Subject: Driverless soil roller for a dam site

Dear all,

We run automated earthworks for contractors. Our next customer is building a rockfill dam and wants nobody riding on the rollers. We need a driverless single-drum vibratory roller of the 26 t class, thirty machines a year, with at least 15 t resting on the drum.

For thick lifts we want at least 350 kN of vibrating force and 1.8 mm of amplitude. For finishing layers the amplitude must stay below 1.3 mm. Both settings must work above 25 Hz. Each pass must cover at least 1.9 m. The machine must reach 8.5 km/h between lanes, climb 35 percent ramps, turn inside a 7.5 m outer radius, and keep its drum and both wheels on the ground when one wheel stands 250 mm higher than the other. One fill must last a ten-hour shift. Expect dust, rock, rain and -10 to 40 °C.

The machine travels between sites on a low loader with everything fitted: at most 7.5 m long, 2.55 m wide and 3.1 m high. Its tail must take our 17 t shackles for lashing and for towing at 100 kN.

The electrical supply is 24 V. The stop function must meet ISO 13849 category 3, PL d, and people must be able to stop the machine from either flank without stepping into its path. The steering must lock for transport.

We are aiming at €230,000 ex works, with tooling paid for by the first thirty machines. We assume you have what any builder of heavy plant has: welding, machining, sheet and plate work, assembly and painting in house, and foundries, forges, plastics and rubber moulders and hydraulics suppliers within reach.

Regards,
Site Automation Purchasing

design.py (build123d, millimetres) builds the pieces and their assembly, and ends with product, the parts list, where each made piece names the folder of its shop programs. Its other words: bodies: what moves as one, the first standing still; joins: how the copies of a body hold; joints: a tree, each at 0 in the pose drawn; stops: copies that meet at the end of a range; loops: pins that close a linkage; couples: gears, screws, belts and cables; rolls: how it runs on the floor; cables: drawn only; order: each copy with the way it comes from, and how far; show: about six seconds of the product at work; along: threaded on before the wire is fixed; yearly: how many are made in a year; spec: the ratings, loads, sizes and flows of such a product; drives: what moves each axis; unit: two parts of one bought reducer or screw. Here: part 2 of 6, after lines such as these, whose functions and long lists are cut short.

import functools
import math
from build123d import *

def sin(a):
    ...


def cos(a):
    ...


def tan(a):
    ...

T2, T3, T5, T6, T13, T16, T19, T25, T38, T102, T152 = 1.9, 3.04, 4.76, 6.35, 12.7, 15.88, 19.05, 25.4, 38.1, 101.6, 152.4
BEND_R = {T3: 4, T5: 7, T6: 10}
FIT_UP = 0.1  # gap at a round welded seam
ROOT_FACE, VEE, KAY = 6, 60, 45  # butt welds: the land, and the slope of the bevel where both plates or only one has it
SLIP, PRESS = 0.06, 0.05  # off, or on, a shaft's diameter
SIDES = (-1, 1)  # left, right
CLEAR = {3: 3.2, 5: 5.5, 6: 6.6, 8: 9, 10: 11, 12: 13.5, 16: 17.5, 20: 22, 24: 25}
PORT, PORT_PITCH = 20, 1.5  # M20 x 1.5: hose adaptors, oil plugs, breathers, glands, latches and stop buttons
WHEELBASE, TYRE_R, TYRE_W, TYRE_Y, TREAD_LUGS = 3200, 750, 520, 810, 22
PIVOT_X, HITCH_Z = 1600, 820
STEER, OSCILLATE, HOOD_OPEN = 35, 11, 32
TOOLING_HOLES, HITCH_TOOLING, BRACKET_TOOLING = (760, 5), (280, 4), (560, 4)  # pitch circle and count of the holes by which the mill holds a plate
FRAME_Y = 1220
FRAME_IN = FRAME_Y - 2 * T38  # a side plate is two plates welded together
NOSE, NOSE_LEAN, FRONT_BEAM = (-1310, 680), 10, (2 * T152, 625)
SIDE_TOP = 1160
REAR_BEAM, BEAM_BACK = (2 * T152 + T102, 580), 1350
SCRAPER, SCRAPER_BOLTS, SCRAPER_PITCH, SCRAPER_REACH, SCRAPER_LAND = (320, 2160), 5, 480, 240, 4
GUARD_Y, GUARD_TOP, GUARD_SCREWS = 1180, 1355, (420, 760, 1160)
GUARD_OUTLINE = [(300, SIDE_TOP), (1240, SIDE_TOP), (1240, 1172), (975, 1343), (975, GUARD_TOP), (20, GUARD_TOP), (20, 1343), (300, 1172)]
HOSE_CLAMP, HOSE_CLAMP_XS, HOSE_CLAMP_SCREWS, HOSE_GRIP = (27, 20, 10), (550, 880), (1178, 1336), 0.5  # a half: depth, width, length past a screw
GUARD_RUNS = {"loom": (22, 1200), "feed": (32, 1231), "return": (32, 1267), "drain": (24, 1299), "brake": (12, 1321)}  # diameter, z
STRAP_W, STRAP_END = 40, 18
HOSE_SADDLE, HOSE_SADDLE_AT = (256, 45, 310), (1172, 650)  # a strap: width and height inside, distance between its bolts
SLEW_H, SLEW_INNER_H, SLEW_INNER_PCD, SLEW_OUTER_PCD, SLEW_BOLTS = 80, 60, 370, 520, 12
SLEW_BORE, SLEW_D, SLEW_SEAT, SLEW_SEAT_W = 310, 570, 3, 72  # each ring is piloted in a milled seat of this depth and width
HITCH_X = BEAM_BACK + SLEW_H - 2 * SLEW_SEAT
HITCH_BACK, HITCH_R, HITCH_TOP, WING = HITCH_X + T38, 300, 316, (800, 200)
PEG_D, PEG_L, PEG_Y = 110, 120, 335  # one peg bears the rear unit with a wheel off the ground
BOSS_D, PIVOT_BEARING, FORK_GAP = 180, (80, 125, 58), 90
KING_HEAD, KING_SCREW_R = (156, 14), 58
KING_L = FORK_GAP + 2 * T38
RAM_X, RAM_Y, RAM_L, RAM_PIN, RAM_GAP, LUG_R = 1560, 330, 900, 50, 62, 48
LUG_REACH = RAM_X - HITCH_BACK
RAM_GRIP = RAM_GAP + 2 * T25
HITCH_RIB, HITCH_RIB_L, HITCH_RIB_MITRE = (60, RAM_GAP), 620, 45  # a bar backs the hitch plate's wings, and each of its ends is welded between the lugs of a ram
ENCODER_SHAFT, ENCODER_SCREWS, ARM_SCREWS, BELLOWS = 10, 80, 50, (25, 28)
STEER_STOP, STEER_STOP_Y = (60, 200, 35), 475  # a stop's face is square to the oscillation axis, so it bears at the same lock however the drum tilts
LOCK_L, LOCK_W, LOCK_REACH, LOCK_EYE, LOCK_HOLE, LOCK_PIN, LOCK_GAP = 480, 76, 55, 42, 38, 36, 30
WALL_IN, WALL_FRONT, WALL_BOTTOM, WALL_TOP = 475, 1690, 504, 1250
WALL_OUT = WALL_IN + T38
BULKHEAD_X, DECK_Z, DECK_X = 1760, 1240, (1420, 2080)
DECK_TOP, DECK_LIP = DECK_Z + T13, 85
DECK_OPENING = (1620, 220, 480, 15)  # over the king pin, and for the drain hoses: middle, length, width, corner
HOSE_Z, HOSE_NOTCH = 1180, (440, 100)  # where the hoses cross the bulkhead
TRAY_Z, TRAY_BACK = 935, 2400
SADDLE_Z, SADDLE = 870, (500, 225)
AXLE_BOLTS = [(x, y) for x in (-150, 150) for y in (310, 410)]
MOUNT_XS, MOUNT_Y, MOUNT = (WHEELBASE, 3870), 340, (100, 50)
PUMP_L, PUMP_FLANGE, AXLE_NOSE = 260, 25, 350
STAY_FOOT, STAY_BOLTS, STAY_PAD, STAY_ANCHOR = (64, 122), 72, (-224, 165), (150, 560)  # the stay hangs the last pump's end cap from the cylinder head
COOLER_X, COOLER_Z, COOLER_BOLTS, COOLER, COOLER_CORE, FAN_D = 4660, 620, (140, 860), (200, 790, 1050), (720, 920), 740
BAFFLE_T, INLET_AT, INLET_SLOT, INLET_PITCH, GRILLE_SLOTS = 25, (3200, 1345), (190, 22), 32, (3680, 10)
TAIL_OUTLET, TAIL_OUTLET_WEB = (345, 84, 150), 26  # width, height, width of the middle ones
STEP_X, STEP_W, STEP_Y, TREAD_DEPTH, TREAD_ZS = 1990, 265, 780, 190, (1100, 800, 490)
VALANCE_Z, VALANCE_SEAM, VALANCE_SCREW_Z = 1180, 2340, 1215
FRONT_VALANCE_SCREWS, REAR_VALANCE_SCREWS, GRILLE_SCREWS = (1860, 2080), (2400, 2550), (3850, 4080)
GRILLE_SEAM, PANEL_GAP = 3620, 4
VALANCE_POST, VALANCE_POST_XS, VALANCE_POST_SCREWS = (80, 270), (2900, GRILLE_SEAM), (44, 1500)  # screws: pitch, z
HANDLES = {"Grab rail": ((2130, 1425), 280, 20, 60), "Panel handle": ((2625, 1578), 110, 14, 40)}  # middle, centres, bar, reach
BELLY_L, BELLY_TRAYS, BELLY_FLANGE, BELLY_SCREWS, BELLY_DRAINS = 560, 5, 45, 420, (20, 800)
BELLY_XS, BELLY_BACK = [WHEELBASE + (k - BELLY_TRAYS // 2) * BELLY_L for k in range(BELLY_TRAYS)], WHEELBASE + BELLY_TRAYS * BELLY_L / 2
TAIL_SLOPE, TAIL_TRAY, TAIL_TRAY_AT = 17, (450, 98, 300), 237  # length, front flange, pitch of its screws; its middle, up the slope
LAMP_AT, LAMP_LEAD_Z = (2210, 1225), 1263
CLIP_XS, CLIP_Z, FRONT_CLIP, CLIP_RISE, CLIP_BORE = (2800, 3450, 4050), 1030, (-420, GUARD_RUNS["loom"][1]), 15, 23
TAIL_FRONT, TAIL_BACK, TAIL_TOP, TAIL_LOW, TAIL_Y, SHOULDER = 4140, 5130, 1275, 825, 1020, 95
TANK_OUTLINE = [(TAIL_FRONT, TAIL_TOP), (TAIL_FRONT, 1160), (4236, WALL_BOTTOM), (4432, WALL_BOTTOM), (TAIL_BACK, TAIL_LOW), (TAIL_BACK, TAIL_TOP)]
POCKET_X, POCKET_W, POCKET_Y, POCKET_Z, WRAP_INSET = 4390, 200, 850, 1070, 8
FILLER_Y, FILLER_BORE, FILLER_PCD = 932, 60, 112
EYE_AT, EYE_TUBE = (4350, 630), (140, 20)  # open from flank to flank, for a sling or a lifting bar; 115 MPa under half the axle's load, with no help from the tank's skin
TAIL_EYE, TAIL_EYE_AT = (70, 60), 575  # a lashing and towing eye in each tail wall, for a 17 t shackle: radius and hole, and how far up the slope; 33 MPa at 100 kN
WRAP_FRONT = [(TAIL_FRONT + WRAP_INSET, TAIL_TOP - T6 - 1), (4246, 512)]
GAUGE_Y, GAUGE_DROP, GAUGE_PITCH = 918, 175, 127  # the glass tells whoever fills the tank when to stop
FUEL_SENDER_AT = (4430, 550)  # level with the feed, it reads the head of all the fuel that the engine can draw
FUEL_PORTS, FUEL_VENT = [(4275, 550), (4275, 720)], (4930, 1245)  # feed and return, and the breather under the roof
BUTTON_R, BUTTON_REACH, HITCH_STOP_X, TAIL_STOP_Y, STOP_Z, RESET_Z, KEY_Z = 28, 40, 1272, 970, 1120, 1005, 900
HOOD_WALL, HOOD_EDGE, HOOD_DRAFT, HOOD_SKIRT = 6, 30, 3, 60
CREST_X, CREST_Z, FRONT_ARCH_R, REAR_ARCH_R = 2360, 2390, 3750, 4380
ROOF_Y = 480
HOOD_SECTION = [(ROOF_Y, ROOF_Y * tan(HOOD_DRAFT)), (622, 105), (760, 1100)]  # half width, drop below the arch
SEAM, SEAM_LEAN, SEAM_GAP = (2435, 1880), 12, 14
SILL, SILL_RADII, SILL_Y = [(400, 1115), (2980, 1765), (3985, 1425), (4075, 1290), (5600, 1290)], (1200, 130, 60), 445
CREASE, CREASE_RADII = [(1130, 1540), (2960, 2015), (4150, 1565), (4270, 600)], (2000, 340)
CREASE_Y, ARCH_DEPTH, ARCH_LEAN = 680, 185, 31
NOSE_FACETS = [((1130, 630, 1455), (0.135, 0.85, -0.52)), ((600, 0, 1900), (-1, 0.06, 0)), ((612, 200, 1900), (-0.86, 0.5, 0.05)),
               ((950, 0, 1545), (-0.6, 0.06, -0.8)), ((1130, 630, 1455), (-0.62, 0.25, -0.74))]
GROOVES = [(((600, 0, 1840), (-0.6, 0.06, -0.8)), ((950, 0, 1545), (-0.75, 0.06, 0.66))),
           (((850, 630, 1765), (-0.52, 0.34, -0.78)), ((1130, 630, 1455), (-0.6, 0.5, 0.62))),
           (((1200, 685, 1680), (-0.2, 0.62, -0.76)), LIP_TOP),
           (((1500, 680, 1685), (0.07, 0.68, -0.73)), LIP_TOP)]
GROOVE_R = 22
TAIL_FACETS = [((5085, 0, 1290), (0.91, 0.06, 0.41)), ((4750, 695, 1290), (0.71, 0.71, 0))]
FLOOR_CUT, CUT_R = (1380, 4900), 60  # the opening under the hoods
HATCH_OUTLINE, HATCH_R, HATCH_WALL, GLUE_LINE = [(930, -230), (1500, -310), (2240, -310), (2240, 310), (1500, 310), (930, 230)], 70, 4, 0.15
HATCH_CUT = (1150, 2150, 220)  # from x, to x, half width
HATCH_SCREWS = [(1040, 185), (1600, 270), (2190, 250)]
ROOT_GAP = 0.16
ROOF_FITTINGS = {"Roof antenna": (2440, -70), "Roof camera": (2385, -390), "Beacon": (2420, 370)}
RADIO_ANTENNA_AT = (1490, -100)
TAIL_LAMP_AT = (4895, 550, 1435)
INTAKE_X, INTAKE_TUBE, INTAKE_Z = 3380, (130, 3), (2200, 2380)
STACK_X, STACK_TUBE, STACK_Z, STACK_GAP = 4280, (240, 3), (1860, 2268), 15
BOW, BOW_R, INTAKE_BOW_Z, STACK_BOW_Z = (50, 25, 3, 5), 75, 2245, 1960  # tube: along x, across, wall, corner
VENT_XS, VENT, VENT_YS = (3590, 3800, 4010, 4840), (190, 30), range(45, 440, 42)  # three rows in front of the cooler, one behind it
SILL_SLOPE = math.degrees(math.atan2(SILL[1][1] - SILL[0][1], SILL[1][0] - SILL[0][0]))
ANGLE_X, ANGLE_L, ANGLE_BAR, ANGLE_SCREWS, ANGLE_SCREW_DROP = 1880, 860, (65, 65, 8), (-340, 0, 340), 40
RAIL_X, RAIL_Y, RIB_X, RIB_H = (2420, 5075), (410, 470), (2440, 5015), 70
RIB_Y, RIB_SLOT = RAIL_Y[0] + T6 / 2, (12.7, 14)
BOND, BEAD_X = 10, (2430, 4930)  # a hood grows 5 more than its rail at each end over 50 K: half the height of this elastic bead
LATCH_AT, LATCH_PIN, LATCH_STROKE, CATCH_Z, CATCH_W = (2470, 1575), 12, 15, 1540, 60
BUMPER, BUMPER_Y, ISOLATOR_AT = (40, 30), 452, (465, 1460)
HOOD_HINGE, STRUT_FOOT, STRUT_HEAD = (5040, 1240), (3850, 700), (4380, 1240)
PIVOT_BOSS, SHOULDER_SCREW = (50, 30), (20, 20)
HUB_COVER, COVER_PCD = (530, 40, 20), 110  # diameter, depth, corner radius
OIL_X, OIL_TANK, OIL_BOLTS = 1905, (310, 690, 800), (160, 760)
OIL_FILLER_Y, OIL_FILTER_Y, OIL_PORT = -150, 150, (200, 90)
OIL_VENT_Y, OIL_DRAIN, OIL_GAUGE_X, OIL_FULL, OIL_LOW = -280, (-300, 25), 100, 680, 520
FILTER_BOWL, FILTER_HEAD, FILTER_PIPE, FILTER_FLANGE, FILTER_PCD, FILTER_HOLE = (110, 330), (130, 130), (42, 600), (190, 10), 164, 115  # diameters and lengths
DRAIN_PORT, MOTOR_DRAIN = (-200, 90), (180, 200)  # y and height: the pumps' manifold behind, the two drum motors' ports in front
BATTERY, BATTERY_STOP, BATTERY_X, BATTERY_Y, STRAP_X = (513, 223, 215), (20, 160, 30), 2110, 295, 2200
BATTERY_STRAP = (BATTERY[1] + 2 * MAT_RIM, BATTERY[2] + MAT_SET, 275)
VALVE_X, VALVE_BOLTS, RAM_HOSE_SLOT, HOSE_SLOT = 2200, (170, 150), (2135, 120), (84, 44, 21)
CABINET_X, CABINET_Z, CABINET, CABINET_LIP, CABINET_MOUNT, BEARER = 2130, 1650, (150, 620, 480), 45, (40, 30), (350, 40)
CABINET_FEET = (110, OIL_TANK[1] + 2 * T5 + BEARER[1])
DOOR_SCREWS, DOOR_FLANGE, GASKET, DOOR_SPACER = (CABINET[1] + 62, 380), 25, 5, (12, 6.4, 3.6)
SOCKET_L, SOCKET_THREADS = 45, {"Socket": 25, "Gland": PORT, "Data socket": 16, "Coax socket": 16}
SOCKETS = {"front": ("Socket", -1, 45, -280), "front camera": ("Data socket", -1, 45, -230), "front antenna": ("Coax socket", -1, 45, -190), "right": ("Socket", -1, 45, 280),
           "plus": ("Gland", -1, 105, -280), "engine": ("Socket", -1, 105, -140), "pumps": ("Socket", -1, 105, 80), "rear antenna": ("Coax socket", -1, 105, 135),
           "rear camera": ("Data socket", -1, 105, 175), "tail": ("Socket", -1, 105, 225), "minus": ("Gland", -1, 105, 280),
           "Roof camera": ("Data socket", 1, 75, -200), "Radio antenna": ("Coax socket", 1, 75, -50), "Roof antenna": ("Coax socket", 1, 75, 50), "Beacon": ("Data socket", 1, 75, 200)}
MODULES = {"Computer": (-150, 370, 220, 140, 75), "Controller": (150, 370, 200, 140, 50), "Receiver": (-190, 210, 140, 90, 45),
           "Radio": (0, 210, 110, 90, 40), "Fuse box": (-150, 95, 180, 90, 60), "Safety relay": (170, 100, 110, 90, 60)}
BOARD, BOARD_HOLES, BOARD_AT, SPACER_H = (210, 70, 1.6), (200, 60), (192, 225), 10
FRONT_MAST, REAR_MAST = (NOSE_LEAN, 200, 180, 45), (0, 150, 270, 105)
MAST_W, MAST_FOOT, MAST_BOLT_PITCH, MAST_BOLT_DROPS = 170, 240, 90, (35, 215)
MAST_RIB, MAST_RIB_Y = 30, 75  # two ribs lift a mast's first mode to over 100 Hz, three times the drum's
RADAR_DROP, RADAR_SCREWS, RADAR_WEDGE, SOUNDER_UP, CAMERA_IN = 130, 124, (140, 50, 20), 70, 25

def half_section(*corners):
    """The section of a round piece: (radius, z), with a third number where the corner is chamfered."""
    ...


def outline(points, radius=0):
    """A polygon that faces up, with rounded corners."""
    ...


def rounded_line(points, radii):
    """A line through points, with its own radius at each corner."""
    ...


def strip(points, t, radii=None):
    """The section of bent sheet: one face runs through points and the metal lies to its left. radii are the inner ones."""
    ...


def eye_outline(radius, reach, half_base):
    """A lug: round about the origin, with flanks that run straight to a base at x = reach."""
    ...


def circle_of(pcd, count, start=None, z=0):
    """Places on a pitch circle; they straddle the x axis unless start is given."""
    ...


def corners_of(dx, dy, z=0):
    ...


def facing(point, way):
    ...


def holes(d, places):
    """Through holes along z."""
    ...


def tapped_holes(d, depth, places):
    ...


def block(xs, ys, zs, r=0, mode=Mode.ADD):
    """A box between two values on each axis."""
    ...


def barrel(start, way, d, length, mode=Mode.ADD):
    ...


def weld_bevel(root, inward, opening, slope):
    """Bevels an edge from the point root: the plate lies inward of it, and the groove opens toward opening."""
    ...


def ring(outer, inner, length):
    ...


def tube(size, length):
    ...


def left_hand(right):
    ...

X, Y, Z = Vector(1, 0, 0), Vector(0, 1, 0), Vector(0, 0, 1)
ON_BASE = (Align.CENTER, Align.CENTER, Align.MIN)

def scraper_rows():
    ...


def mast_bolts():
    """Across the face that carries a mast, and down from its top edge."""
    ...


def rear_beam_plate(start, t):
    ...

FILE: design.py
def make_rear_beam():
    seat = Plane.YZ.offset(-SLEW_SEAT).location
    with BuildPart() as beam:
        add(rear_beam_plate(0, T152))
        add(seat * ring(SLEW_BORE + 2 * SLEW_SEAT_W, SLEW_BORE - 2 * SLIP, SLEW_SEAT), mode=Mode.SUBTRACT)
        tapped_holes(20, 36, [seat * at for at in circle_of(SLEW_INNER_PCD, SLEW_BOLTS)])
        holes(CLEAR[12], [seat * at for at in circle_of(*HITCH_TOOLING)])
    return beam.part


def make_rear_beam_core():
    return rear_beam_plate(T152, T102)


def make_rear_beam_backing():
    return rear_beam_plate(T152 + T102, T152)


def stop_bevel():
    """How far across the frame wall's front edge the bevel reaches on which a steering stop lies flat at full lock."""
    return WALL_OUT - (PIVOT_X - BEAM_BACK - STEER_STOP[2] + (WALL_FRONT - PIVOT_X) * cos(STEER)) / sin(STEER)


def make_steering_stop():
    with BuildPart() as stop:
        Box(*STEER_STOP, align=ON_BASE)
    return stop.part


def make_lock_lug():
    with BuildPart() as lug:
        extrude(eye_outline(LOCK_EYE, LOCK_REACH, LOCK_EYE + 10), T19, dir=Z)
        Hole(LOCK_HOLE / 2)
    return lug.part


def make_lock_bar():
    with BuildPart() as bar:
        with BuildSketch():
            SlotCenterToCenter(LOCK_L, LOCK_W)
        extrude(amount=T25)
        holes(LOCK_HOLE, corners_of(LOCK_L, 0))
    return bar.part


def make_button_bracket():
    with BuildPart() as bracket:
        extrude(eye_outline(BUTTON_R, BUTTON_REACH, BUTTON_R), T6, dir=Z)
        Hole(PORT / 2)
    return bracket.part


def make_scraper():
    with BuildPart() as blade:
        with BuildSketch():
            with Locations((SCRAPER_REACH - SCRAPER[0] / 2, 0)):
                RectangleRounded(*SCRAPER, 10)
            with Locations(*[(0, y) for y in scraper_rows()]):
                SlotOverall(56, CLEAR[20], mode=Mode.SUBTRACT)
        extrude(amount=T16)
        split(bisect_by=Plane((SCRAPER_REACH, 0, SCRAPER_LAND), z_dir=(1, 0, 1)), keep=Keep.BOTTOM)
    return blade.part


def make_hose_guard():
    with BuildPart() as guard:
        extrude(Plane.YZ * strip([(FRAME_IN - 45, GUARD_TOP - T3), (GUARD_Y - T3, GUARD_TOP - T3), (GUARD_Y - T3, SIDE_TOP), (FRAME_Y, SIDE_TOP)], T3), 1400, dir=X)
        extrude(Plane.XZ * outline(GUARD_OUTLINE), FRAME_Y, dir=Y, mode=Mode.INTERSECT)
        holes(CLEAR[10], [(x, FRAME_Y - T38 / 2, SIDE_TOP) for x in GUARD_SCREWS])
        holes(CLEAR[8], [facing((x, GUARD_Y, z), Y) for x in HOSE_CLAMP_XS for z in HOSE_CLAMP_SCREWS])
    return guard.part


def make_left_hose_guard():
    return left_hand(make_hose_guard())


def make_hose_clamp():
    """One half; x runs from the parting face to its back."""
    (depth, width, past), (low, high) = HOSE_CLAMP, HOSE_CLAMP_SCREWS
    with BuildPart() as half:
        block((0, depth), (low - past, high + past), (-width / 2, width / 2))
        for d, z in GUARD_RUNS.values():
            holes(d - HOSE_GRIP, [(0, z)])
        holes(CLEAR[8], [facing((depth, z, 0), X) for z in HOSE_CLAMP_SCREWS])
    return half.part


def strap(inside, height, bolts):
    half, foot = inside / 2, bolts / 2 + STRAP_END
    with BuildPart() as bar:
        extrude(Plane.YZ * strip([(-foot, 0), (-half, 0), (-half, height), (half, height), (half, 0), (foot, 0)], T3), STRAP_W / 2, both=True)
        holes(CLEAR[10], corners_of(0, bolts))
    return bar.part


def make_hose_saddle():
    return strap(*HOSE_SADDLE)


def make_stop_peg():
    with BuildPart() as peg:
        Cylinder(PEG_D / 2, PEG_L, align=ON_BASE)
    return peg.part


def mast_shelf(lean, height, *_):
    """The top of a mast's shelf, at the bend; x points away from the machine."""
    return Pos(0, 0, height) * Rot(0, lean, 0)


def mast(lean, height, shelf, antenna):
    with BuildPart() as bracket:
        extrude(Plane.XZ * strip([(shelf * cos(lean), height - shelf * sin(lean)), (0, height), (0, -MAST_FOOT)], T6), MAST_W / 2, both=True)
        holes(CLEAR[10], [facing((0, y, z), X) for y, z in mast_bolts()])
        holes(6, [facing((0, 0, SOUNDER_UP), X)])
        for d, x in ((CLEAR[16], antenna), (6, shelf - CAMERA_IN)):
            with Locations(mast_shelf(lean, height) * Pos(x, 0)):
                Hole(d / 2, T6)
    return bracket.part


def make_front_mast():
    return mast(*FRONT_MAST)


def make_rear_mast():
    with BuildPart() as bracket:
        add(mast(*REAR_MAST))
        holes(6, [facing((0, side * RADAR_SCREWS / 2, -RADAR_DROP), X) for side in SIDES])
    return bracket.part


def mast_rib(lean, height, shelf, _):
    edge = T6 + MAST_RIB
    under = [(mast_shelf(lean, height) * Pos(x, 0, -drop)).position for x, drop in ((edge + 35, edge), (shelf - 30, edge), (shelf - 5, T6 + 8), (shelf - 5, T6), (25, T6))]
    with BuildPart() as rib:
        extrude(outline([(T6, 5 - MAST_FOOT), (T6 + 8, 5 - MAST_FOOT), (edge, 30 - MAST_FOOT), (edge, height - edge - 35), *[(p.X, p.Z) for p in under], (T6, height - 27)]), T6)
    return rib.part


def make_front_mast_rib():
    return mast_rib(*FRONT_MAST)


def make_rear_mast_rib():
    return mast_rib(*REAR_MAST)


def wedge_face():
    """It takes out the lean of the front beam, so that the radar looks level."""
    return Pos(0, 0, RADAR_WEDGE[2]) * Rot(NOSE_LEAN, 0, 0)


def make_radar_wedge():
    with BuildPart() as wedge:
        Box(*RADAR_WEDGE[:2], 2 * RADAR_WEDGE[2], align=ON_BASE)
        split(bisect_by=Plane(wedge_face()), keep=Keep.BOTTOM)
        tapped_holes(6, 10, [wedge_face() * at for at in corners_of(RADAR_SCREWS, 0)])
    return wedge.part


# ---------------------------------------------------------------- hitch
def make_hitch_plate():
    with BuildPart() as plate:
        with BuildSketch() as cross:
            Circle(HITCH_R)
            Rectangle(*WING)
            Rectangle(240, HITCH_TOP, align=(Align.CENTER, Align.MIN))
            fillet(cross.vertices(), 12)
        extrude(amount=T38)
        add(ring(SLEW_D + 2 * SLIP, SLEW_D - 2 * SLEW_SEAT_W, SLEW_SEAT), mode=Mode.SUBTRACT)
        holes(CLEAR[20], circle_of(SLEW_OUTER_PCD, SLEW_BOLTS))
        holes(CLEAR[6], circle_of(*HITCH_TOOLING))
        tapped_holes(8, 18, [facing((side * ARM_SCREWS / 2, HITCH_TOP, T38 / 2), Y) for side in SIDES])
    return plate.part


def make_hitch_rib():
    with BuildPart() as rib:
        Box(*HITCH_RIB, HITCH_RIB_L, align=ON_BASE)
        split(bisect_by=Plane(Pos(0, 0, HITCH_RIB_L / 2) * Rot(0, HITCH_RIB_MITRE, 0)), keep=Keep.BOTTOM)
        mirror(about=Plane.XY)
    return rib.part


def make_hitch_ear():
    with BuildPart() as ear:
        extrude(eye_outline(128, PIVOT_X - HITCH_BACK, 140), T38, dir=Z)
        Hole(BOSS_D / 2 + FIT_UP)
    return ear.part


def make_hitch_boss():
    seat, half = (PIVOT_BEARING[1] - PRESS) / 2, PIVOT_BEARING[2] / 2
    with BuildPart() as boss:
        revolve(half_section((BOSS_D / 2, -half - 8, 1), (seat - 6, -half - 8, 1), (seat - 6, -half), (seat, -half), *clip_groove(seat, half, 125),
                             (seat, half + 10, 1), (BOSS_D / 2, half + 10, 1)), Axis.Z)
    return boss.part


def make_frame_ear():
    with BuildPart() as ear:
        extrude(eye_outline(95, BULKHEAD_X - PIVOT_X, 220), T38, dir=Z)
        Hole(PIVOT_BEARING[0] / 2)
        holes(10, circle_of(2 * KING_SCREW_R, 2))
    return ear.part


def make_king_pin():
    shank, (head, height) = (PIVOT_BEARING[0] - SLIP) / 2, KING_HEAD
    with BuildPart() as pin:
        revolve(half_section((0, -KING_L - 4), (shank, -KING_L - 4, 3), (shank, 0), (head / 2, 0, 1), (head / 2, height, 1), (0, height)), Axis.Z)
        holes(CLEAR[10], circle_of(2 * KING_SCREW_R, 2))
        tapped_holes(ENCODER_SHAFT, 16, [Pos(0, 0, height)])  # takes a puller, and the steering encoder's shaft
    return pin.part


def make_ram_lug():
    with BuildPart() as lug:
        extrude(eye_outline(LUG_R, LUG_REACH, LUG_R), T25, dir=Z)
        Hole(RAM_PIN / 2)
    return lug.part


def make_ram_pin():
    shank = (RAM_PIN - SLIP) / 2
    with BuildPart() as pin:
        revolve(half_section((0, -10), (32, -10, 1), (32, 0, 1), (shank, 0), *clip_groove(shank, RAM_GRIP + 0.2, RAM_PIN), (shank, RAM_GRIP + 9, 2), (0, RAM_GRIP + 9)), Axis.Z)
    return pin.part


def make_encoder_arm():
    root = HITCH_X - PIVOT_X
    with BuildPart() as arm:
        extrude(outline([(root, -42), (-30, -54), (40, -54), (40, 54), (-30, 54), (root, 42)], 8), T6)
        Hole(BELLOWS[0] / 2 + 3)
        holes(6, corners_of(0, ENCODER_SCREWS))
        holes(CLEAR[8], [(root + T38 / 2, side * ARM_SCREWS / 2) for side in SIDES])
    return arm.part


# ---------------------------------------------------------------- rear frame
def wall_screws(xs):
    return [(x, VALANCE_SCREW_Z) for x in xs]


def post_screws():
    """The last one holds the inlet grille, the others the rear valance."""
    pitch, z = VALANCE_POST_SCREWS
    return [(x + side * pitch / 2, z) for x in VALANCE_POST_XS for side in SIDES]


def tail_slope():
    """Where the tail walls' lower edge begins to rise, in side view."""
    return Pos(BELLY_BACK, WALL_BOTTOM) * Rot(0, 0, TAIL_SLOPE)


def tray_taps():
    """In the lower edge of a frame wall or a tail wall."""
    trays = [(Pos(x, WALL_BOTTOM), BELLY_SCREWS) for x in BELLY_XS] + [(tail_slope() * Pos(TAIL_TRAY_AT, 0), TAIL_TRAY[2])]
    tapped_holes(10, 18, [tray * at * Rot(90, 0, 0) for tray, pitch in trays for at in corners_of(pitch, 0, T38 / 2)])


def frame_wall_blank():
    with BuildPart() as blank:
        with BuildSketch():
            add(outline([(WALL_FRONT, WALL_BOTTOM + 60), (WALL_FRONT + 50, WALL_BOTTOM), (TAIL_FRONT, WALL_BOTTOM), (TAIL_FRONT, WALL_TOP), (WALL_FRONT, WALL_TOP)]))
            with Locations((WHEELBASE, WALL_BOTTOM)):
                RectangleRounded(280, 2 * (SADDLE_Z - WALL_BOTTOM), 90, mode=Mode.SUBTRACT)
        extrude(amount=T38)
        holes(10, wall_screws(FRONT_VALANCE_SCREWS + REAR_VALANCE_SCREWS + GRILLE_SCREWS) + [(x, CLIP_Z) for x in CLIP_XS] + [LAMP_AT])
        tray_taps()
    return blank.part


def make_frame_wall():
    with BuildPart() as wall:
        add(frame_wall_blank())
        for side in SIDES:
            weld_bevel((TAIL_FRONT, 0, (T38 + side * ROOT_FACE) / 2), -X, Z * side, KAY)
            weld_bevel((WALL_FRONT, 0, T38 / 2 + side * (T38 / 2 - stop_bevel())), X, Z * side, 90 - STEER)  # for the steering stop, on either hand
    return wall.part


def make_bulkhead():
    with BuildPart() as plate:
        with BuildSketch():
            add(outline([(-WALL_IN, WALL_BOTTOM), (WALL_IN, WALL_BOTTOM), (WALL_IN, DECK_Z), (-WALL_IN, DECK_Z)]))
            with Locations(*[(side * (RAM_Y - 15), HITCH_Z) for side in SIDES]):
                RectangleRounded(230, 160, 20, mode=Mode.SUBTRACT)
            with Locations((0, DECK_Z)):
                RectangleRounded(HOSE_NOTCH[0], 2 * HOSE_NOTCH[1], 20, mode=Mode.SUBTRACT)
        extrude(amount=T38)
    return plate.part


def make_anchor_plate():
    with BuildPart() as plate:
        with BuildSketch():
            add(outline([(-WALL_IN, WALL_BOTTOM + 20), (WALL_IN, WALL_BOTTOM + 20), (WALL_IN, TRAY_Z), (-WALL_IN, TRAY_Z)]))
            with Locations((0, TYRE_R)):
                Circle(100, mode=Mode.SUBTRACT)
        extrude(amount=T38)
    return plate.part


def make_axle_saddle():
    with BuildPart() as saddle:
        extrude(outline([(-SADDLE[0] / 2, WALL_IN), (-SADDLE[0] / 2 + 50, WALL_IN - SADDLE[1]), (SADDLE[0] / 2 - 50, WALL_IN - SADDLE[1]), (SADDLE[0] / 2, WALL_IN)]), T38)
        holes(CLEAR[24], AXLE_BOLTS)
        holes(16, [(0, MOUNT_Y)])
    return saddle.part


def make_engine_bearer():
    with BuildPart() as bearer:
        Box(180, 2 * WALL_IN, T38, align=ON_BASE)
        holes(16, corners_of(0, 2 * MOUNT_Y))
    return bearer.part


def make_pump_stay():
    (x0, z0), (x1, z1), half = (STAY_PAD[0] - 2 * PUMP_L, STAY_PAD[1] + T16), (STAY_ANCHOR[0] - T16, STAY_ANCHOR[1]), STAY_FOOT[0] / 2 - 4
    with BuildPart() as stay:
        extrude(outline([(x0 - half, z0), (x0 + half, z0), (x1 - 100, z1 - half - 60), (x1, z1 - half), (x1, z1 + half), (x0 - half, z0 + 45)]), T13)
    return stay.part


def make_stay_foot():
    with BuildPart() as foot:
        with BuildSketch():
            RectangleRounded(*STAY_FOOT, 6)
        extrude(amount=T16)
        holes(CLEAR[16], corners_of(0, STAY_BOLTS))
    return foot.part


def make_cooler_shelf():
    with BuildPart() as shelf:
        Box(260, 2 * WALL_IN, T16, align=ON_BASE)
        holes(12, corners_of(*COOLER_BOLTS))
    return shelf.part


def tray(length, front_flange, screws):
    half, wing = length / 2, length / 2 - 25
    with BuildPart() as pan:
        extrude(Plane.XZ * strip([(-half, front_flange), (-half, -T6), (half, -T6), (half, BELLY_FLANGE)], T6), WALL_IN - PANEL_GAP, both=True)
        block((-wing, wing), (-WALL_OUT, WALL_OUT), (-T6, 0))
        holes(CLEAR[10] + 1, corners_of(screws, WALL_IN + WALL_OUT))
        holes(BELLY_DRAINS[0], [Pos(60 - half, 0) * at for at in corners_of(0, BELLY_DRAINS[1])])
    return pan.part


def make_belly_tray():
    return tray(BELLY_L - PANEL_GAP, BELLY_FLANGE, BELLY_SCREWS)


def make_tail_tray():
    """Its front flange shuts the way under the cooler's shelf."""
    return tray(*TAIL_TRAY)


def make_deck():
    with BuildPart() as deck:
        block(DECK_X, (-WALL_IN, WALL_IN), (DECK_Z, DECK_TOP))
        with BuildSketch(Plane((DECK_OPENING[0], 0, DECK_Z))):
            RectangleRounded(*DECK_OPENING[1:])
        extrude(amount=T13, mode=Mode.SUBTRACT)
        holes(10, [Pos(OIL_X, 0, DECK_Z) * at for at in corners_of(*OIL_BOLTS)])
    return deck.part


def make_deck_lip():
    with BuildPart() as lip:
        Box(T6, 2 * WALL_IN, DECK_LIP, align=(Align.MIN, Align.CENTER, Align.MIN))
    return lip.part


def make_hood_post():
    seat, top, inner = CATCH_Z - BUMPER[1], LATCH_AT[1] + 25, BUMPER_Y - 24
    with BuildPart() as post:
        extrude(outline([(WALL_IN, WALL_TOP), (WALL_OUT, WALL_TOP), (WALL_OUT, top), (WALL_IN, top), (WALL_IN, seat), (inner, seat), (inner, seat - 90), (WALL_IN, seat - 150)], 2), T38)
        holes(PORT, [facing((WALL_OUT, LATCH_AT[1], T38 / 2), X)])
        holes(8, [ISOLATOR_AT])
        tapped_holes(8, 14, [facing((BUMPER_Y, seat, T38 / 2), Y)])
    return post.part


def make_battery_tray():
    with BuildPart() as tray:
        block((BULKHEAD_X + T38, TRAY_BACK), (-WALL_IN, WALL_IN), (0, T13))
        with BuildSketch(), Locations(*[(RAM_HOSE_SLOT[0], side * RAM_HOSE_SLOT[1]) for side in SIDES]):
            RectangleRounded(*HOSE_SLOT)
        extrude(amount=T13, mode=Mode.SUBTRACT)
        holes(10, [Pos(STRAP_X, side * BATTERY_Y) * at for side in SIDES for at in corners_of(0, BATTERY_STRAP[2])])
        holes(10, [Pos(VALVE_X, 0) * at for at in corners_of(*VALVE_BOLTS)])
    return tray.part


def make_battery_stop():
    with BuildPart() as stop:
        Box(*BATTERY_STOP, align=ON_BASE)
    return stop.part


def make_battery_strap():
    return strap(*BATTERY_STRAP)


def make_step_stringer():
    top, low, inner = TREAD_ZS[0] + 10, TREAD_ZS[-1] - 45, STEP_Y - TREAD_DEPTH - 15
    with BuildPart() as stringer:
        with BuildSketch() as side:
            add(outline([(WALL_OUT, 640), (inner, low), (STEP_Y, low), (STEP_Y, top), (WALL_OUT, top)]))
            fillet(side.vertices().group_by(Axis.X)[-1], 12)
        extrude(amount=T13)
    return stringer.part


def make_step_tread():
    half = TREAD_DEPTH / 2
    with BuildPart() as tread:
        extrude(Plane.YZ * strip([(half, -38), (half, 0), (-half, 0), (-half, -38)], T5), STEP_W / 2, both=True)
        with GridLocations(55, 55, 4, 3):
            Hole(14)
    return tread.part


def sill_z(x):
    """The height of the hoods' sill on its straight runs."""
    (x0, z0), (x1, z1) = next(run for run in zip(SILL, SILL[1:]) if x <= run[1][0])
    return z0 + (z1 - z0) * (x - x0) / (x1 - x0)


def sill_angle_place():
    """The middle of the front hood's sill angle, in side view."""
    return Pos(ANGLE_X, sill_z(ANGLE_X)) * Rot(0, 0, SILL_SLOPE) * Pos(0, -BOND)


def handle_screws(name):
    (x, z), centres, *_ = HANDLES[name]
    return [(x + side * centres / 2, z) for side in SIDES]


def make_front_valance():
    front, top = DECK_X[0] - 10, VALANCE_SEAM + 20
    with BuildPart() as panel:
        with BuildSketch():
            add(outline([(front, DECK_Z), (WALL_FRONT - 40, DECK_Z), (WALL_FRONT + 20, VALANCE_Z), (VALANCE_SEAM - 30, VALANCE_Z), (top, sill_z(top)), (front, sill_z(front))], 6))
            with Locations((1790, 1300)):
                RectangleRounded(270, 75, 15, mode=Mode.SUBTRACT)
        extrude(amount=T5)
        holes(CLEAR[10], wall_screws(FRONT_VALANCE_SCREWS))
        holes(CLEAR[8], handle_screws("Grab rail"))
        holes(CLEAR[8], [sill_angle_place() * Pos(x, -ANGLE_SCREW_DROP) for x in ANGLE_SCREWS])
        holes(CLEAR[10], [LAMP_AT])
        holes(14, [(LAMP_AT[0], LAMP_LEAD_Z)])
    return panel.part


def wheel_arch_panel(end):
    """What fills the rear hood's wheel arch; end is -1 in front of the grille's seam and 1 behind it."""
    front, back, gap = VALANCE_SEAM + 26, TAIL_FRONT - 6, PANEL_GAP
    top = [(x - gap, z - gap) for x, z in [(front + gap, sill_z(front)), *SILL[1:4], (back + gap, SILL[4][1])]]
    with BuildSketch() as panel:
        with BuildLine():
            add(rounded_line(top, SILL_RADII))
            Polyline(top[-1], (back, VALANCE_Z), (front - 50, VALANCE_Z), top[0])
        make_face()
        split(bisect_by=Plane((GRILLE_SEAM, 0, 0), z_dir=X * end).offset(gap / 2))
    return panel.sketch


def make_rear_valance():
    with BuildPart() as panel:
        extrude(wheel_arch_panel(-1), T5, dir=Z)
        with BuildSketch():
            with Locations((2600, 1340)), GridLocations(60, 32, 2, 3):
                SlotOverall(46, 14)
            with Locations(INLET_AT), GridLocations(INLET_SLOT[0] + 15, INLET_PITCH, 4, 6):  # cooling air, behind the tyre
                SlotOverall(*INLET_SLOT)
        extrude(amount=T5, mode=Mode.SUBTRACT)
        holes(CLEAR[10], wall_screws(REAR_VALANCE_SCREWS) + post_screws()[:-1])
        holes(CLEAR[8], handle_screws("Panel handle"))
        holes(34, [LATCH_AT])
    return panel.part


def make_inlet_grille():
    first, count = GRILLE_SLOTS
    with BuildPart() as panel:
        extrude(wheel_arch_panel(1), T5, dir=Z)
        with BuildSketch():
            for x in range(first, first + count * INLET_PITCH, INLET_PITCH):
                height = round(sill_z(x)) - 30 - WALL_TOP
                with Locations((x, WALL_TOP + height / 2)):
                    SlotOverall(height, INLET_SLOT[1], rotation=90)
        extrude(amount=T5, mode=Mode.SUBTRACT)
        holes(CLEAR[10], wall_screws(GRILLE_SCREWS) + post_screws()[-1:])
    return panel.part


def make_valance_post():
    (width, height), (pitch, z) = VALANCE_POST, VALANCE_POST_SCREWS
    with BuildPart() as post:
        block((-width / 2, width / 2), (WALL_TOP, WALL_TOP + height), (0, T13))
        holes(10, [(side * pitch / 2, z) for side in SIDES])
    return post.part


def make_pivot_boss():
    with BuildPart() as boss:
        Cylinder(PIVOT_BOSS[0] / 2, PIVOT_BOSS[1], align=ON_BASE)
        Hole(8)
    return boss.part


# ---------------------------------------------------------------- tail and tanks
def make_tail_wall():
    """It is the inner side of a fuel tank, and runs past the wrap all round."""
    radius, hole = TAIL_EYE
    under, eye = (tuple((tail_slope() * Pos(TAIL_EYE_AT, rise)).position)[:2] for rise in (0, radius))
    with BuildPart() as wall:
        with BuildSketch() as side:
            add(outline([(TAIL_FRONT, WALL_BOTTOM), (BELLY_BACK, WALL_BOTTOM), under, (TAIL_BACK, eye[1]), (TAIL_BACK, TAIL_TOP), (TAIL_FRONT, TAIL_TOP)]))
            with Locations(eye):
                Circle(radius)
            fillet(side.vertices().sort_by_distance((TAIL_BACK, eye[1] + radius))[0], 25)
        extrude(amount=T38)
        holes(hole, [eye])
        holes(EYE_TUBE[0] - 2 * EYE_TUBE[1], [EYE_AT])
        holes(PORT, [*FUEL_PORTS, FUEL_VENT, FUEL_SENDER_AT])
        tray_taps()
    return wall.part


def make_tail_plate():
    low, (width, height, middle), web = TAIL_LOW - 12, TAIL_OUTLET, TAIL_OUTLET_WEB
    with BuildPart() as plate:
        with BuildSketch():
            add(outline([(-WALL_IN, low), (WALL_IN, low), (WALL_IN, TAIL_TOP), (-WALL_IN, TAIL_TOP)]))
            with Locations((0, (low + TAIL_TOP) / 2)):
                with GridLocations(width + middle + 2 * web, height + web, 2, 4):
                    RectangleRounded(width, height, 15, mode=Mode.SUBTRACT)
                with Locations((0, -height - web)), GridLocations(0, height + web, 1, 2):  # under the mast
                    RectangleRounded(middle, height, 15, mode=Mode.SUBTRACT)
        extrude(amount=T25)
        holes(10, [(y, TAIL_TOP + z) for y, z in mast_bolts()])
    return plate.part


def make_tank_side():
    with BuildPart() as side:
        extrude(Plane.YZ * strip([(TAIL_Y, 400), (TAIL_Y, TAIL_TOP - SHOULDER), (TAIL_Y - SHOULDER, TAIL_TOP), (WALL_OUT, TAIL_TOP)], T6), TAIL_BACK, dir=X)
        extrude(Plane.XZ * outline(TANK_OUTLINE), TAIL_Y, dir=Y, mode=Mode.INTERSECT)
        block((POCKET_X - POCKET_W / 2, POCKET_X + POCKET_W / 2), (WALL_OUT, TAIL_Y), (POCKET_Z, TAIL_TOP), mode=Mode.SUBTRACT)
        holes(EYE_TUBE[0] + 2 * FIT_UP, [facing((EYE_AT[0], TAIL_Y, EYE_AT[1]), Y)])
    return side.part


def make_left_tank_side():
    return left_hand(make_tank_side())


def fuel_gauge_place(side):
    top, foot = (Vector(x, side * GAUGE_Y, z) for x, z in WRAP_FRONT)
    down = (foot - top).normalized()
    return Plane(top + down * GAUGE_DROP, x_dir=down, z_dir=Y.cross(down)).location


def make_tank_wrap():
    top = TAIL_TOP - T6
    with BuildPart() as wrap:
        section = strip([*WRAP_FRONT, (4430, 512), (TAIL_BACK - WRAP_INSET, TAIL_LOW + 5), (TAIL_BACK - WRAP_INSET, top)], T6)
        extrude(Plane.XZ.offset(-WALL_OUT) * section, TAIL_Y - T6 - WALL_OUT, dir=Y)
        chamfer(wrap.edges().group_by(Axis.Y)[-1].sort_by(Axis.Z)[-2:], SHOULDER - 3)
        fillet([e for e in wrap.edges() if e.length < 7 and e.center().Y > WALL_OUT + 1 and e.center().Z > TAIL_TOP - SHOULDER - 20], 12)
        with Locations(*[fuel_gauge_place(1) * at for at in corners_of(GAUGE_PITCH, 0)]):
            Hole(5, 2 * T6)
    return wrap.part


def make_left_tank_wrap():
    return left_hand(make_tank_wrap())


def make_filler_pocket():
    with BuildPart() as pocket:
        extrude(Plane.YZ * strip([(TAIL_Y - T6, POCKET_Z), (POCKET_Y, POCKET_Z), (POCKET_Y, TAIL_TOP), (WALL_OUT, TAIL_TOP)], T6), POCKET_W / 2, both=True)
        holes(FILLER_BORE, [(0, FILLER_Y, POCKET_Z)])
        holes(6, [Pos(0, FILLER_Y, POCKET_Z) * at for at in circle_of(FILLER_PCD, 3)])
    return pocket.part


def make_pocket_cheek():
    back, low, out, top, corner = POCKET_Y - 14, POCKET_Z - 14, TAIL_Y - T6, TAIL_TOP - T6, SHOULDER - 3
    with BuildPart() as cheek:
        extrude(outline([(back, low), (out, low), (out, top - corner), (out - corner, top), (back, top)], BEND_R[T6]), T5)
    return cheek.part


def make_lashing_tube():
    return tube(EYE_TUBE, TAIL_Y + 3 - WALL_OUT)


def make_cross_tube():
    return tube(EYE_TUBE, 2 * WALL_IN)


def make_oil_tank_base():
    with BuildPart() as base:
        with BuildSketch():
            RectangleRounded(OIL_TANK[0] + 30, OIL_BOLTS[1] + 40, 15)
        extrude(amount=T5)
        holes(CLEAR[10], corners_of(*OIL_BOLTS))
    return base.part


def make_oil_tank_body():
    depth, width, height = OIL_TANK
    with BuildPart() as body:
        extrude(Plane.XZ * strip([(depth / 2, 0), (depth / 2, height), (-depth / 2, height)], T6), width / 2, both=True)
        fillet(body.edges().filter_by(Axis.Z).group_by(Axis.X)[0], BEND_R[T5] + 1)
        for flange in (Pos(0, OIL_FILLER_Y, height), facing((depth / 2, *OIL_PORT), X), facing((depth / 2, *DRAIN_PORT), X)):
            holes(FILLER_BORE, [flange])
            holes(6, [flange * at for at in circle_of(FILLER_PCD, 3)])
        holes(FILTER_HOLE, [(0, OIL_FILTER_Y, height)])
        holes(8, [Pos(0, OIL_FILTER_Y) * at for at in circle_of(FILTER_PCD, 4, z=height)])
        holes(PORT, [Pos(0, OIL_VENT_Y, height), facing((depth / 2, *OIL_DRAIN), X)])
    return body.part


def motor_drain_ports():
    return [facing((-OIL_TANK[0] / 2 - T5, side * MOTOR_DRAIN[0], MOTOR_DRAIN[1]), -X) for side in SIDES]


def make_oil_tank_wall():
    depth, width, height = OIL_TANK
    with BuildPart() as wall:
        extrude(strip([(depth / 2 + 6, -width / 2), (-depth / 2, -width / 2), (-depth / 2, width / 2), (depth / 2 + 6, width / 2)], T5), height + 6, dir=Z)
        for z in (OIL_FULL, OIL_LOW):
            barrel((OIL_GAUGE_X, 0, z), -Y, PORT, width, Mode.SUBTRACT)
        holes(PORT, motor_drain_ports())
    return wall.part


def make_hub_cover():
    across, depth, corner = HUB_COVER
    with BuildPart() as cover:
        revolve(Plane.XZ * strip([(across / 2 - T2, depth), (across / 2 - T2, 0), (0, 0)], T2, [corner]), Axis.Z)
        holes(CLEAR[10], circle_of(COVER_PCD, 3))
    return cover.part


# ---------------------------------------------------------------- control cabinet
def on_back_wall(across, up):
    """A place inside the cabinet; z points at the door."""
    return Plane((0, across, up), x_dir=-Y, z_dir=-X).location


def module_screws(width, z=0):
    return corners_of(width + 20, 0, z)


def door_screws(z=0):
    return corners_of(*DOOR_SCREWS, z) + corners_of(DOOR_SCREWS[0], 0, z)


def board_screws(z=0):
    return corners_of(*BOARD_HOLES, z) + corners_of(0, BOARD_HOLES[1], z)

def socket_holes(wall):
    for kind, where, x, y in SOCKETS.values():
        if where == wall:
            holes(SOCKET_THREADS[kind], [(-x, -y)])


def make_cabinet_bearer():
    length, side = BEARER
    tip = CABINET_FEET[0] / 2 + CABINET_MOUNT[0] / 2 + 5
    with BuildPart() as bearer:
        block((tip - length, tip), (-side / 2, side / 2), (-side, 0))
        tapped_holes(8, 14, corners_of(CABINET_FEET[0], 0))
    return bearer.part


def make_cabinet_shell():
    depth, half, height = CABINET[0], CABINET[1] / 2, CABINET[2]
    with BuildPart() as shell:
        extrude(strip([(-depth, half + CABINET_LIP), (-depth, half), (0, half), (0, -half), (-depth, -half), (-depth, -half - CABINET_LIP)], T6), height, dir=Z)
        holes(5, [on_back_wall(y, z) * at for y, z, width, *_ in MODULES.values() for at in module_screws(width)])
        holes(3, [on_back_wall(*BOARD_AT) * at for at in board_screws()])
        holes(6, [on_back_wall(0, height / 2) * at for at in door_screws()])
    return shell.part


def make_cabinet_floor():
    with BuildPart() as floor:
        block((-CABINET[0], 12), (-CABINET_FEET[1] / 2 - 22, CABINET_FEET[1] / 2 + 22), (0, T6))
        holes(CLEAR[8], [Pos(-CABINET[0] / 2, 0) * at for at in corners_of(*CABINET_FEET)])
        socket_holes(-1)
    return floor.part


def make_cabinet_roof():
    with BuildPart() as roof:
        block((-CABINET[0], 12), (-CABINET[1] / 2 - CABINET_LIP, CABINET[1] / 2 + CABINET_LIP), (0, T6))
        socket_holes(1)
    return roof.part


def make_cabinet_door():
    half = CABINET[2] / 2 + T6 + T3 + BEND_R[T3]
    with BuildPart() as door:
        extrude(Plane.YZ * strip([(-half, DOOR_FLANGE), (-half, 0), (half, 0), (half, DOOR_FLANGE)], T3), CABINET[1] / 2 + CABINET_LIP, both=True)
        holes(CLEAR[6], door_screws())
    return door.part


def make_door_gasket():
    with BuildPart() as gasket:
        with BuildSketch():
            RectangleRounded(CABINET[1] + 2 * CABINET_LIP, CABINET[2] + 2 * T6, 5)
            Rectangle(CABINET[1] - 20, CABINET[2] - 20, mode=Mode.SUBTRACT)
        extrude(amount=GASKET)
        holes(DOOR_SPACER[0], door_screws())
    return gasket.part


def make_stop_board():
    with BuildPart() as board:
        Box(*BOARD, align=ON_BASE)
        holes(CLEAR[3], board_screws())
    return board.part


# ---------------------------------------------------------------- hoods
def facet(point, normal):
    """A face of the hood's core, which lies one edge radius under the skin."""
    return Plane(point, z_dir=normal).offset(-HOOD_EDGE)


def seam_plane(shift):
    return Plane((SEAM[0], 0, SEAM[1]), z_dir=(cos(SEAM_LEAN), 0, -sin(SEAM_LEAN))).offset(shift)


def on_arch(x, y, radius):
    """The plane that touches the hood's roof at x, y."""
    turn = math.degrees(math.asin((x - CREST_X) / radius))
    r, lean = radius - abs(y) * tan(HOOD_DRAFT), math.copysign(HOOD_DRAFT, -y)
    return Pos(CREST_X, y, CREST_Z - radius) * Rot(0, turn, 0) * Pos(0, 0, r) * Rot(lean, 0, 0)


def flared(outline, radii, y, depth, flare, shrink):
    """The room under a rounded line in side view: it starts at y, smaller by shrink, and opens outward by the angle flare."""
    with BuildPart() as room:
        with BuildSketch(Plane.XZ.offset(-y)):
            with BuildLine():
                add(rounded_line(outline, radii))
                Polyline(outline[-1], (outline[-1][0], 0), (outline[0][0], 0), outline[0])
            make_face()
            offset(amount=-shrink, kind=Kind.INTERSECTION)
        extrude(amount=depth, dir=(0, 1, 0))
        draft([f for f in room.faces() if abs(f.normal_at().Y) < 0.1], Plane.XZ.offset(-y), flare)
    return room.part


def hood_blank(radius):
    """The right half of the arch, above the sill; it reaches past the middle, for the forming tool."""
    under = flared(SILL, SILL_RADII, -2 * HOOD_SKIRT, 1000, HOOD_DRAFT, (SILL_Y + 2 * HOOD_SKIRT) * tan(HOOD_DRAFT) - HOOD_EDGE / cos(HOOD_DRAFT))
    with BuildPart() as blank:
        with BuildSketch(Plane.XY.offset(CREST_Z - radius)):
            past = HOOD_SKIRT + HOOD_EDGE
            rows = [(-past, -past * tan(HOOD_DRAFT)), *HOOD_SECTION, (-past, HOOD_SECTION[-1][1])]
            Polygon(*[(CREST_X - radius + drop, y) for y, drop in rows[::-1]], align=None)
            offset(amount=-HOOD_EDGE, kind=Kind.INTERSECTION)
        revolve(axis=Axis((CREST_X, 0, CREST_Z - radius), (0, 1, 0)), revolution_arc=140)
        add(under, mode=Mode.SUBTRACT)
    return blank.part


def groove(upper, lower):
    """The round-bottomed vee between the chin and the lip."""
    with BuildPart() as vee:
        with Locations((1400, 300, 1650)):
            Box(2400, 1400, 1400)
        for plane in (upper, lower):
            split(bisect_by=facet(*plane), keep=Keep.TOP)
        root = [e for e in vee.edges() if all(abs(facet(*p).to_local_coords(e.center()).Z) < 0.01 for p in (upper, lower))]
        fillet(root, GROOVE_R + HOOD_EDGE)
    return vee.part


@functools.cache
def front_core():
    blank, grooves = hood_blank(FRONT_ARCH_R), [groove(*pair) for pair in GROOVES]
    with BuildPart() as core:
        add(blank)
        for plane in NOSE_FACETS:
            split(bisect_by=facet(*plane), keep=Keep.BOTTOM)
        split(bisect_by=seam_plane(HOOD_SKIRT).rotated((0, 0, HOOD_DRAFT)), keep=Keep.BOTTOM)
        add(grooves, mode=Mode.SUBTRACT)
    return core.solid()


@functools.cache
def rear_core():
    blank = hood_blank(REAR_ARCH_R)
    arch = flared(CREASE, CREASE_RADII, CREASE_Y - ARCH_DEPTH - HOOD_EDGE / cos(ARCH_LEAN), 300, 90 - ARCH_LEAN, ARCH_DEPTH / tan(ARCH_LEAN))
    with BuildPart() as core:
        add(blank)
        for plane in TAIL_FACETS:
            split(bisect_by=facet(*plane), keep=Keep.BOTTOM)
        split(bisect_by=seam_plane(-HOOD_SKIRT).rotated((0, 0, -HOOD_DRAFT)), keep=Keep.TOP)
        add(arch, mode=Mode.SUBTRACT)
    return core.solid()


def hood_body(core, wall=0):
    return core.offset_3d([], HOOD_EDGE - wall, kind=Kind.ARC)


@functools.cache
def hood_shell(core, end):
    """The right half of a hood as it is formed; end is -1 in front of the seam and 1 behind it."""
    with BuildPart() as shell:
        add(hood_body(core()))
        add(hood_body(core(), HOOD_WALL), mode=Mode.SUBTRACT)
        split(bisect_by=Plane.XZ.offset(-ROOT_GAP / 2), keep=Keep.BOTTOM)
        split(bisect_by=seam_plane(end * SEAM_GAP / 2), keep=Keep.TOP if end > 0 else Keep.BOTTOM)
    return shell.part


def plan_opening(x0, x1, half_width):
    return outline([(x0, -half_width), (x1, -half_width), (x1, half_width), (x0, half_width)], CUT_R)


def floor_opening():
    """What is routed out of the hoods' undersides, leaving a flange."""
    with BuildPart() as waste:
        extrude(plan_opening(*FLOOR_CUT, SILL_Y), CREST_Z)
        extrude(Plane.XZ * outline([(x + 30, z + 80) for x, z in SILL] + [(SILL[-1][0], 0), (SILL[0][0], 0)]), 2 * SILL_Y, both=True, mode=Mode.INTERSECT)
    return waste.part


def on_roof(x, y):
    return on_arch(x, y, FRONT_ARCH_R)


def tail_lamp_place(side):
    (x, y, z), normal = TAIL_LAMP_AT, TAIL_FACETS[1][1]
    return Plane((x, side * y, z), x_dir=(normal[1], -side * normal[0], 0), z_dir=(normal[0], side * normal[1], 0)).location


def front_hood_holes(side):
    fittings = [(CLEAR[16], on_roof(x, y)) for x, y in ROOF_FITTINGS.values() if y * side > 0]
    return fittings + [(CLEAR[5], on_roof(x, side * y)) for x, y in HATCH_SCREWS]


def rear_hood_holes(side):
    return [(CLEAR[16], tail_lamp_place(side))]


def hatch_holes():
    return [(CLEAR[16], on_roof(*RADIO_ANTENNA_AT))] + [(CLEAR[5], on_roof(x, side * y)) for side in SIDES for x, y in HATCH_SCREWS]


def skin_holes(listed):
    for d, at in listed:
        with Locations(at):
            Cylinder(d / 2, 4 * HOOD_WALL, mode=Mode.SUBTRACT)


def roof_openings():
    with BuildSketch() as plan:
        for x, (d, _) in ((INTAKE_X, INTAKE_TUBE), (STACK_X, STACK_TUBE)):
            with Locations((x, 0)):
                Circle(d / 2 + STACK_GAP)
        with Locations(*[(x, side * y) for x in VENT_XS for side in SIDES for y in VENT_YS]):
            SlotOverall(*VENT)
    return plan.sketch


def front_hood(side):
    shell = hood_shell(front_core, -1)
    with BuildPart() as hood:
        add(shell if side > 0 else left_hand(shell))
        add(floor_opening(), mode=Mode.SUBTRACT)
        extrude(Pos(0, 0, CREST_Z) * plan_opening(*HATCH_CUT), -400, mode=Mode.SUBTRACT)
        skin_holes(front_hood_holes(side))
    return hood.part


def rear_hood(side):
    shell = hood_shell(rear_core, 1)
    with BuildPart() as hood:
        add(shell if side > 0 else left_hand(shell))
        add(floor_opening(), mode=Mode.SUBTRACT)
        extrude(Pos(0, 0, SILL[2][1]) * roof_openings(), CREST_Z, mode=Mode.SUBTRACT)
        with BuildSketch():
            SlotCenterPoint((FLOOR_CUT[1], side * RIB_Y), (RIB_X[1], side * RIB_Y), RIB_SLOT[0])
        extrude(amount=SILL[-1][1] + RIB_SLOT[1], mode=Mode.SUBTRACT)
        skin_holes(rear_hood_holes(side))
    return hood.part


def make_left_front_hood():
    return front_hood(-1)


def make_right_front_hood():
    return front_hood(1)


def make_left_rear_hood():
    return rear_hood(-1)


def make_right_rear_hood():
    return rear_hood(1)


def roof_body(lift):
    """All that lies under the front hood's roof, raised by lift."""
    top, drop = CREST_X - FRONT_ARCH_R - lift, ROOF_Y * tan(HOOD_DRAFT)
    with BuildPart() as roof:
        section = Pos(0, 0, CREST_Z - FRONT_ARCH_R) * outline([(top, 0), (top + drop, -ROOF_Y), (top + 900, -ROOF_Y), (top + 900, ROOF_Y), (top + drop, ROOF_Y)])
        revolve(section, Axis((CREST_X, 0, CREST_Z - FRONT_ARCH_R), Y), 100)
    return roof.part


def make_hatch():
    with BuildPart() as hatch:
        extrude(Pos(0, 0, CREST_Z - 500) * outline(HATCH_OUTLINE, HATCH_R), 600)
        add(roof_body(HATCH_WALL), mode=Mode.INTERSECT)
        add(roof_body(0), mode=Mode.SUBTRACT)
        skin_holes(hatch_holes())
    return hatch.part


def make_sill_angle():
    width, height, wall = ANGLE_BAR
    with BuildPart() as angle:
        extrude(Plane.YZ * outline([(0, 0), (width, 0), (width, wall), (wall, wall), (wall, height), (0, height)]), ANGLE_L / 2, both=True)
        holes(8, [facing((x, 0, ANGLE_SCREW_DROP), Y) for x in ANGLE_SCREWS])
    return angle.part


def make_hood_rail():
    run = [(RAIL_X[1], SILL[-1][1]), *SILL[3:0:-1], (RAIL_X[0], sill_z(RAIL_X[0]))]
    with BuildPart() as rail:
        extrude(Plane.XZ * strip(run, T6, [SILL_RADII[2], SILL_RADII[1] - T6, SILL_RADII[0] - T6]), (RAIL_Y[1] - RAIL_Y[0]) / 2, both=True)
    return rail.part


def sill_band(ends, height, shifts, t):
    """It follows the rear hood's sill between two x; shifts move the corners of its other edge along x."""
    low = [(ends[0], sill_z(ends[0])), *SILL[1:4], (ends[1], SILL[-1][1])]
    high = [(x + shift, z + height) for (x, z), shift in zip(low, shifts)]
    with BuildPart() as band:
        with BuildSketch():
            with BuildLine():
                for run, end in ((low, 0), (high, -1)):
                    add(rounded_line(run, SILL_RADII))
                    Line(low[end], high[end])
            make_face()
        extrude(amount=t, dir=Z)
    return band.part


def make_hood_rib():
    return sill_band(RIB_X, RIB_H, (0, 0, 35, 35, -50), T6)


def make_hood_catch():
    ends = [LATCH_AT[0] + side * CATCH_W / 2 for side in SIDES]
    with BuildPart() as catch:
        extrude(outline([(x, CATCH_Z) for x in ends] + [(x, sill_z(x) - BOND - T6 / cos(SILL_SLOPE)) for x in ends[::-1]]), T25)
        holes(CLEAR[LATCH_PIN], [LATCH_AT])
    return catch.part


def bow_place(x, size):
    """Between the feet of the bow that carries the tube at x."""
    middle = x - size[0] / 2 - BOW[0] / 2
    return Pos(middle, 0, sill_z(middle - BOW[0] / 2) - BOND)


def hood_bow(height):
    (along, deep, wall, corner), half = BOW, RAIL_Y[0] + T6 + BOW[1] / 2
    top = round(height - deep / 2, 1)
    with BuildPart() as bow:
        with BuildSketch(), Locations((0, -half)):
            RectangleRounded(along, deep, corner)
            RectangleRounded(along - 2 * wall, deep - 2 * wall, corner - wall, mode=Mode.SUBTRACT)
        sweep(path=Plane.YZ * rounded_line([(-half, 0), (-half, top), (half, top), (half, 0)], [BOW_R] * 2))
    return bow.part


def make_intake_bow():
    return hood_bow(INTAKE_BOW_Z - bow_place(INTAKE_X, INTAKE_TUBE).position.Z)


def make_stack_bow():
    return hood_bow(STACK_BOW_Z - bow_place(STACK_X, STACK_TUBE).position.Z)


def make_stack_cheek():
    back, under, low, tip = STACK_X - STACK_TUBE[0] / 2, STACK_BOW_Z - BOW[1], STACK_Z[0], STACK_X + 20
    with BuildPart() as cheek:
        extrude(outline([(back - 40, under), (back, under), (back, STACK_BOW_Z), (back + 30, STACK_BOW_Z), (tip, low + 45), (tip, low), (back + 50, low), (back - 40, under - 10)]), T6)
    return cheek.part


def hood_lug(hole):
    with BuildPart() as lug:
        extrude(eye_outline(24, SILL[-1][1] - BOND - T6 - HOOD_HINGE[1], 28), T19, dir=Z)
        Hole(hole / 2)
    return lug.part


def make_hinge_lug():
    return hood_lug(SHOULDER_SCREW[0])


def make_strut_lug():
    return hood_lug(16)


def make_intake_neck():
    return tube(INTAKE_TUBE, INTAKE_Z[1] - INTAKE_Z[0])
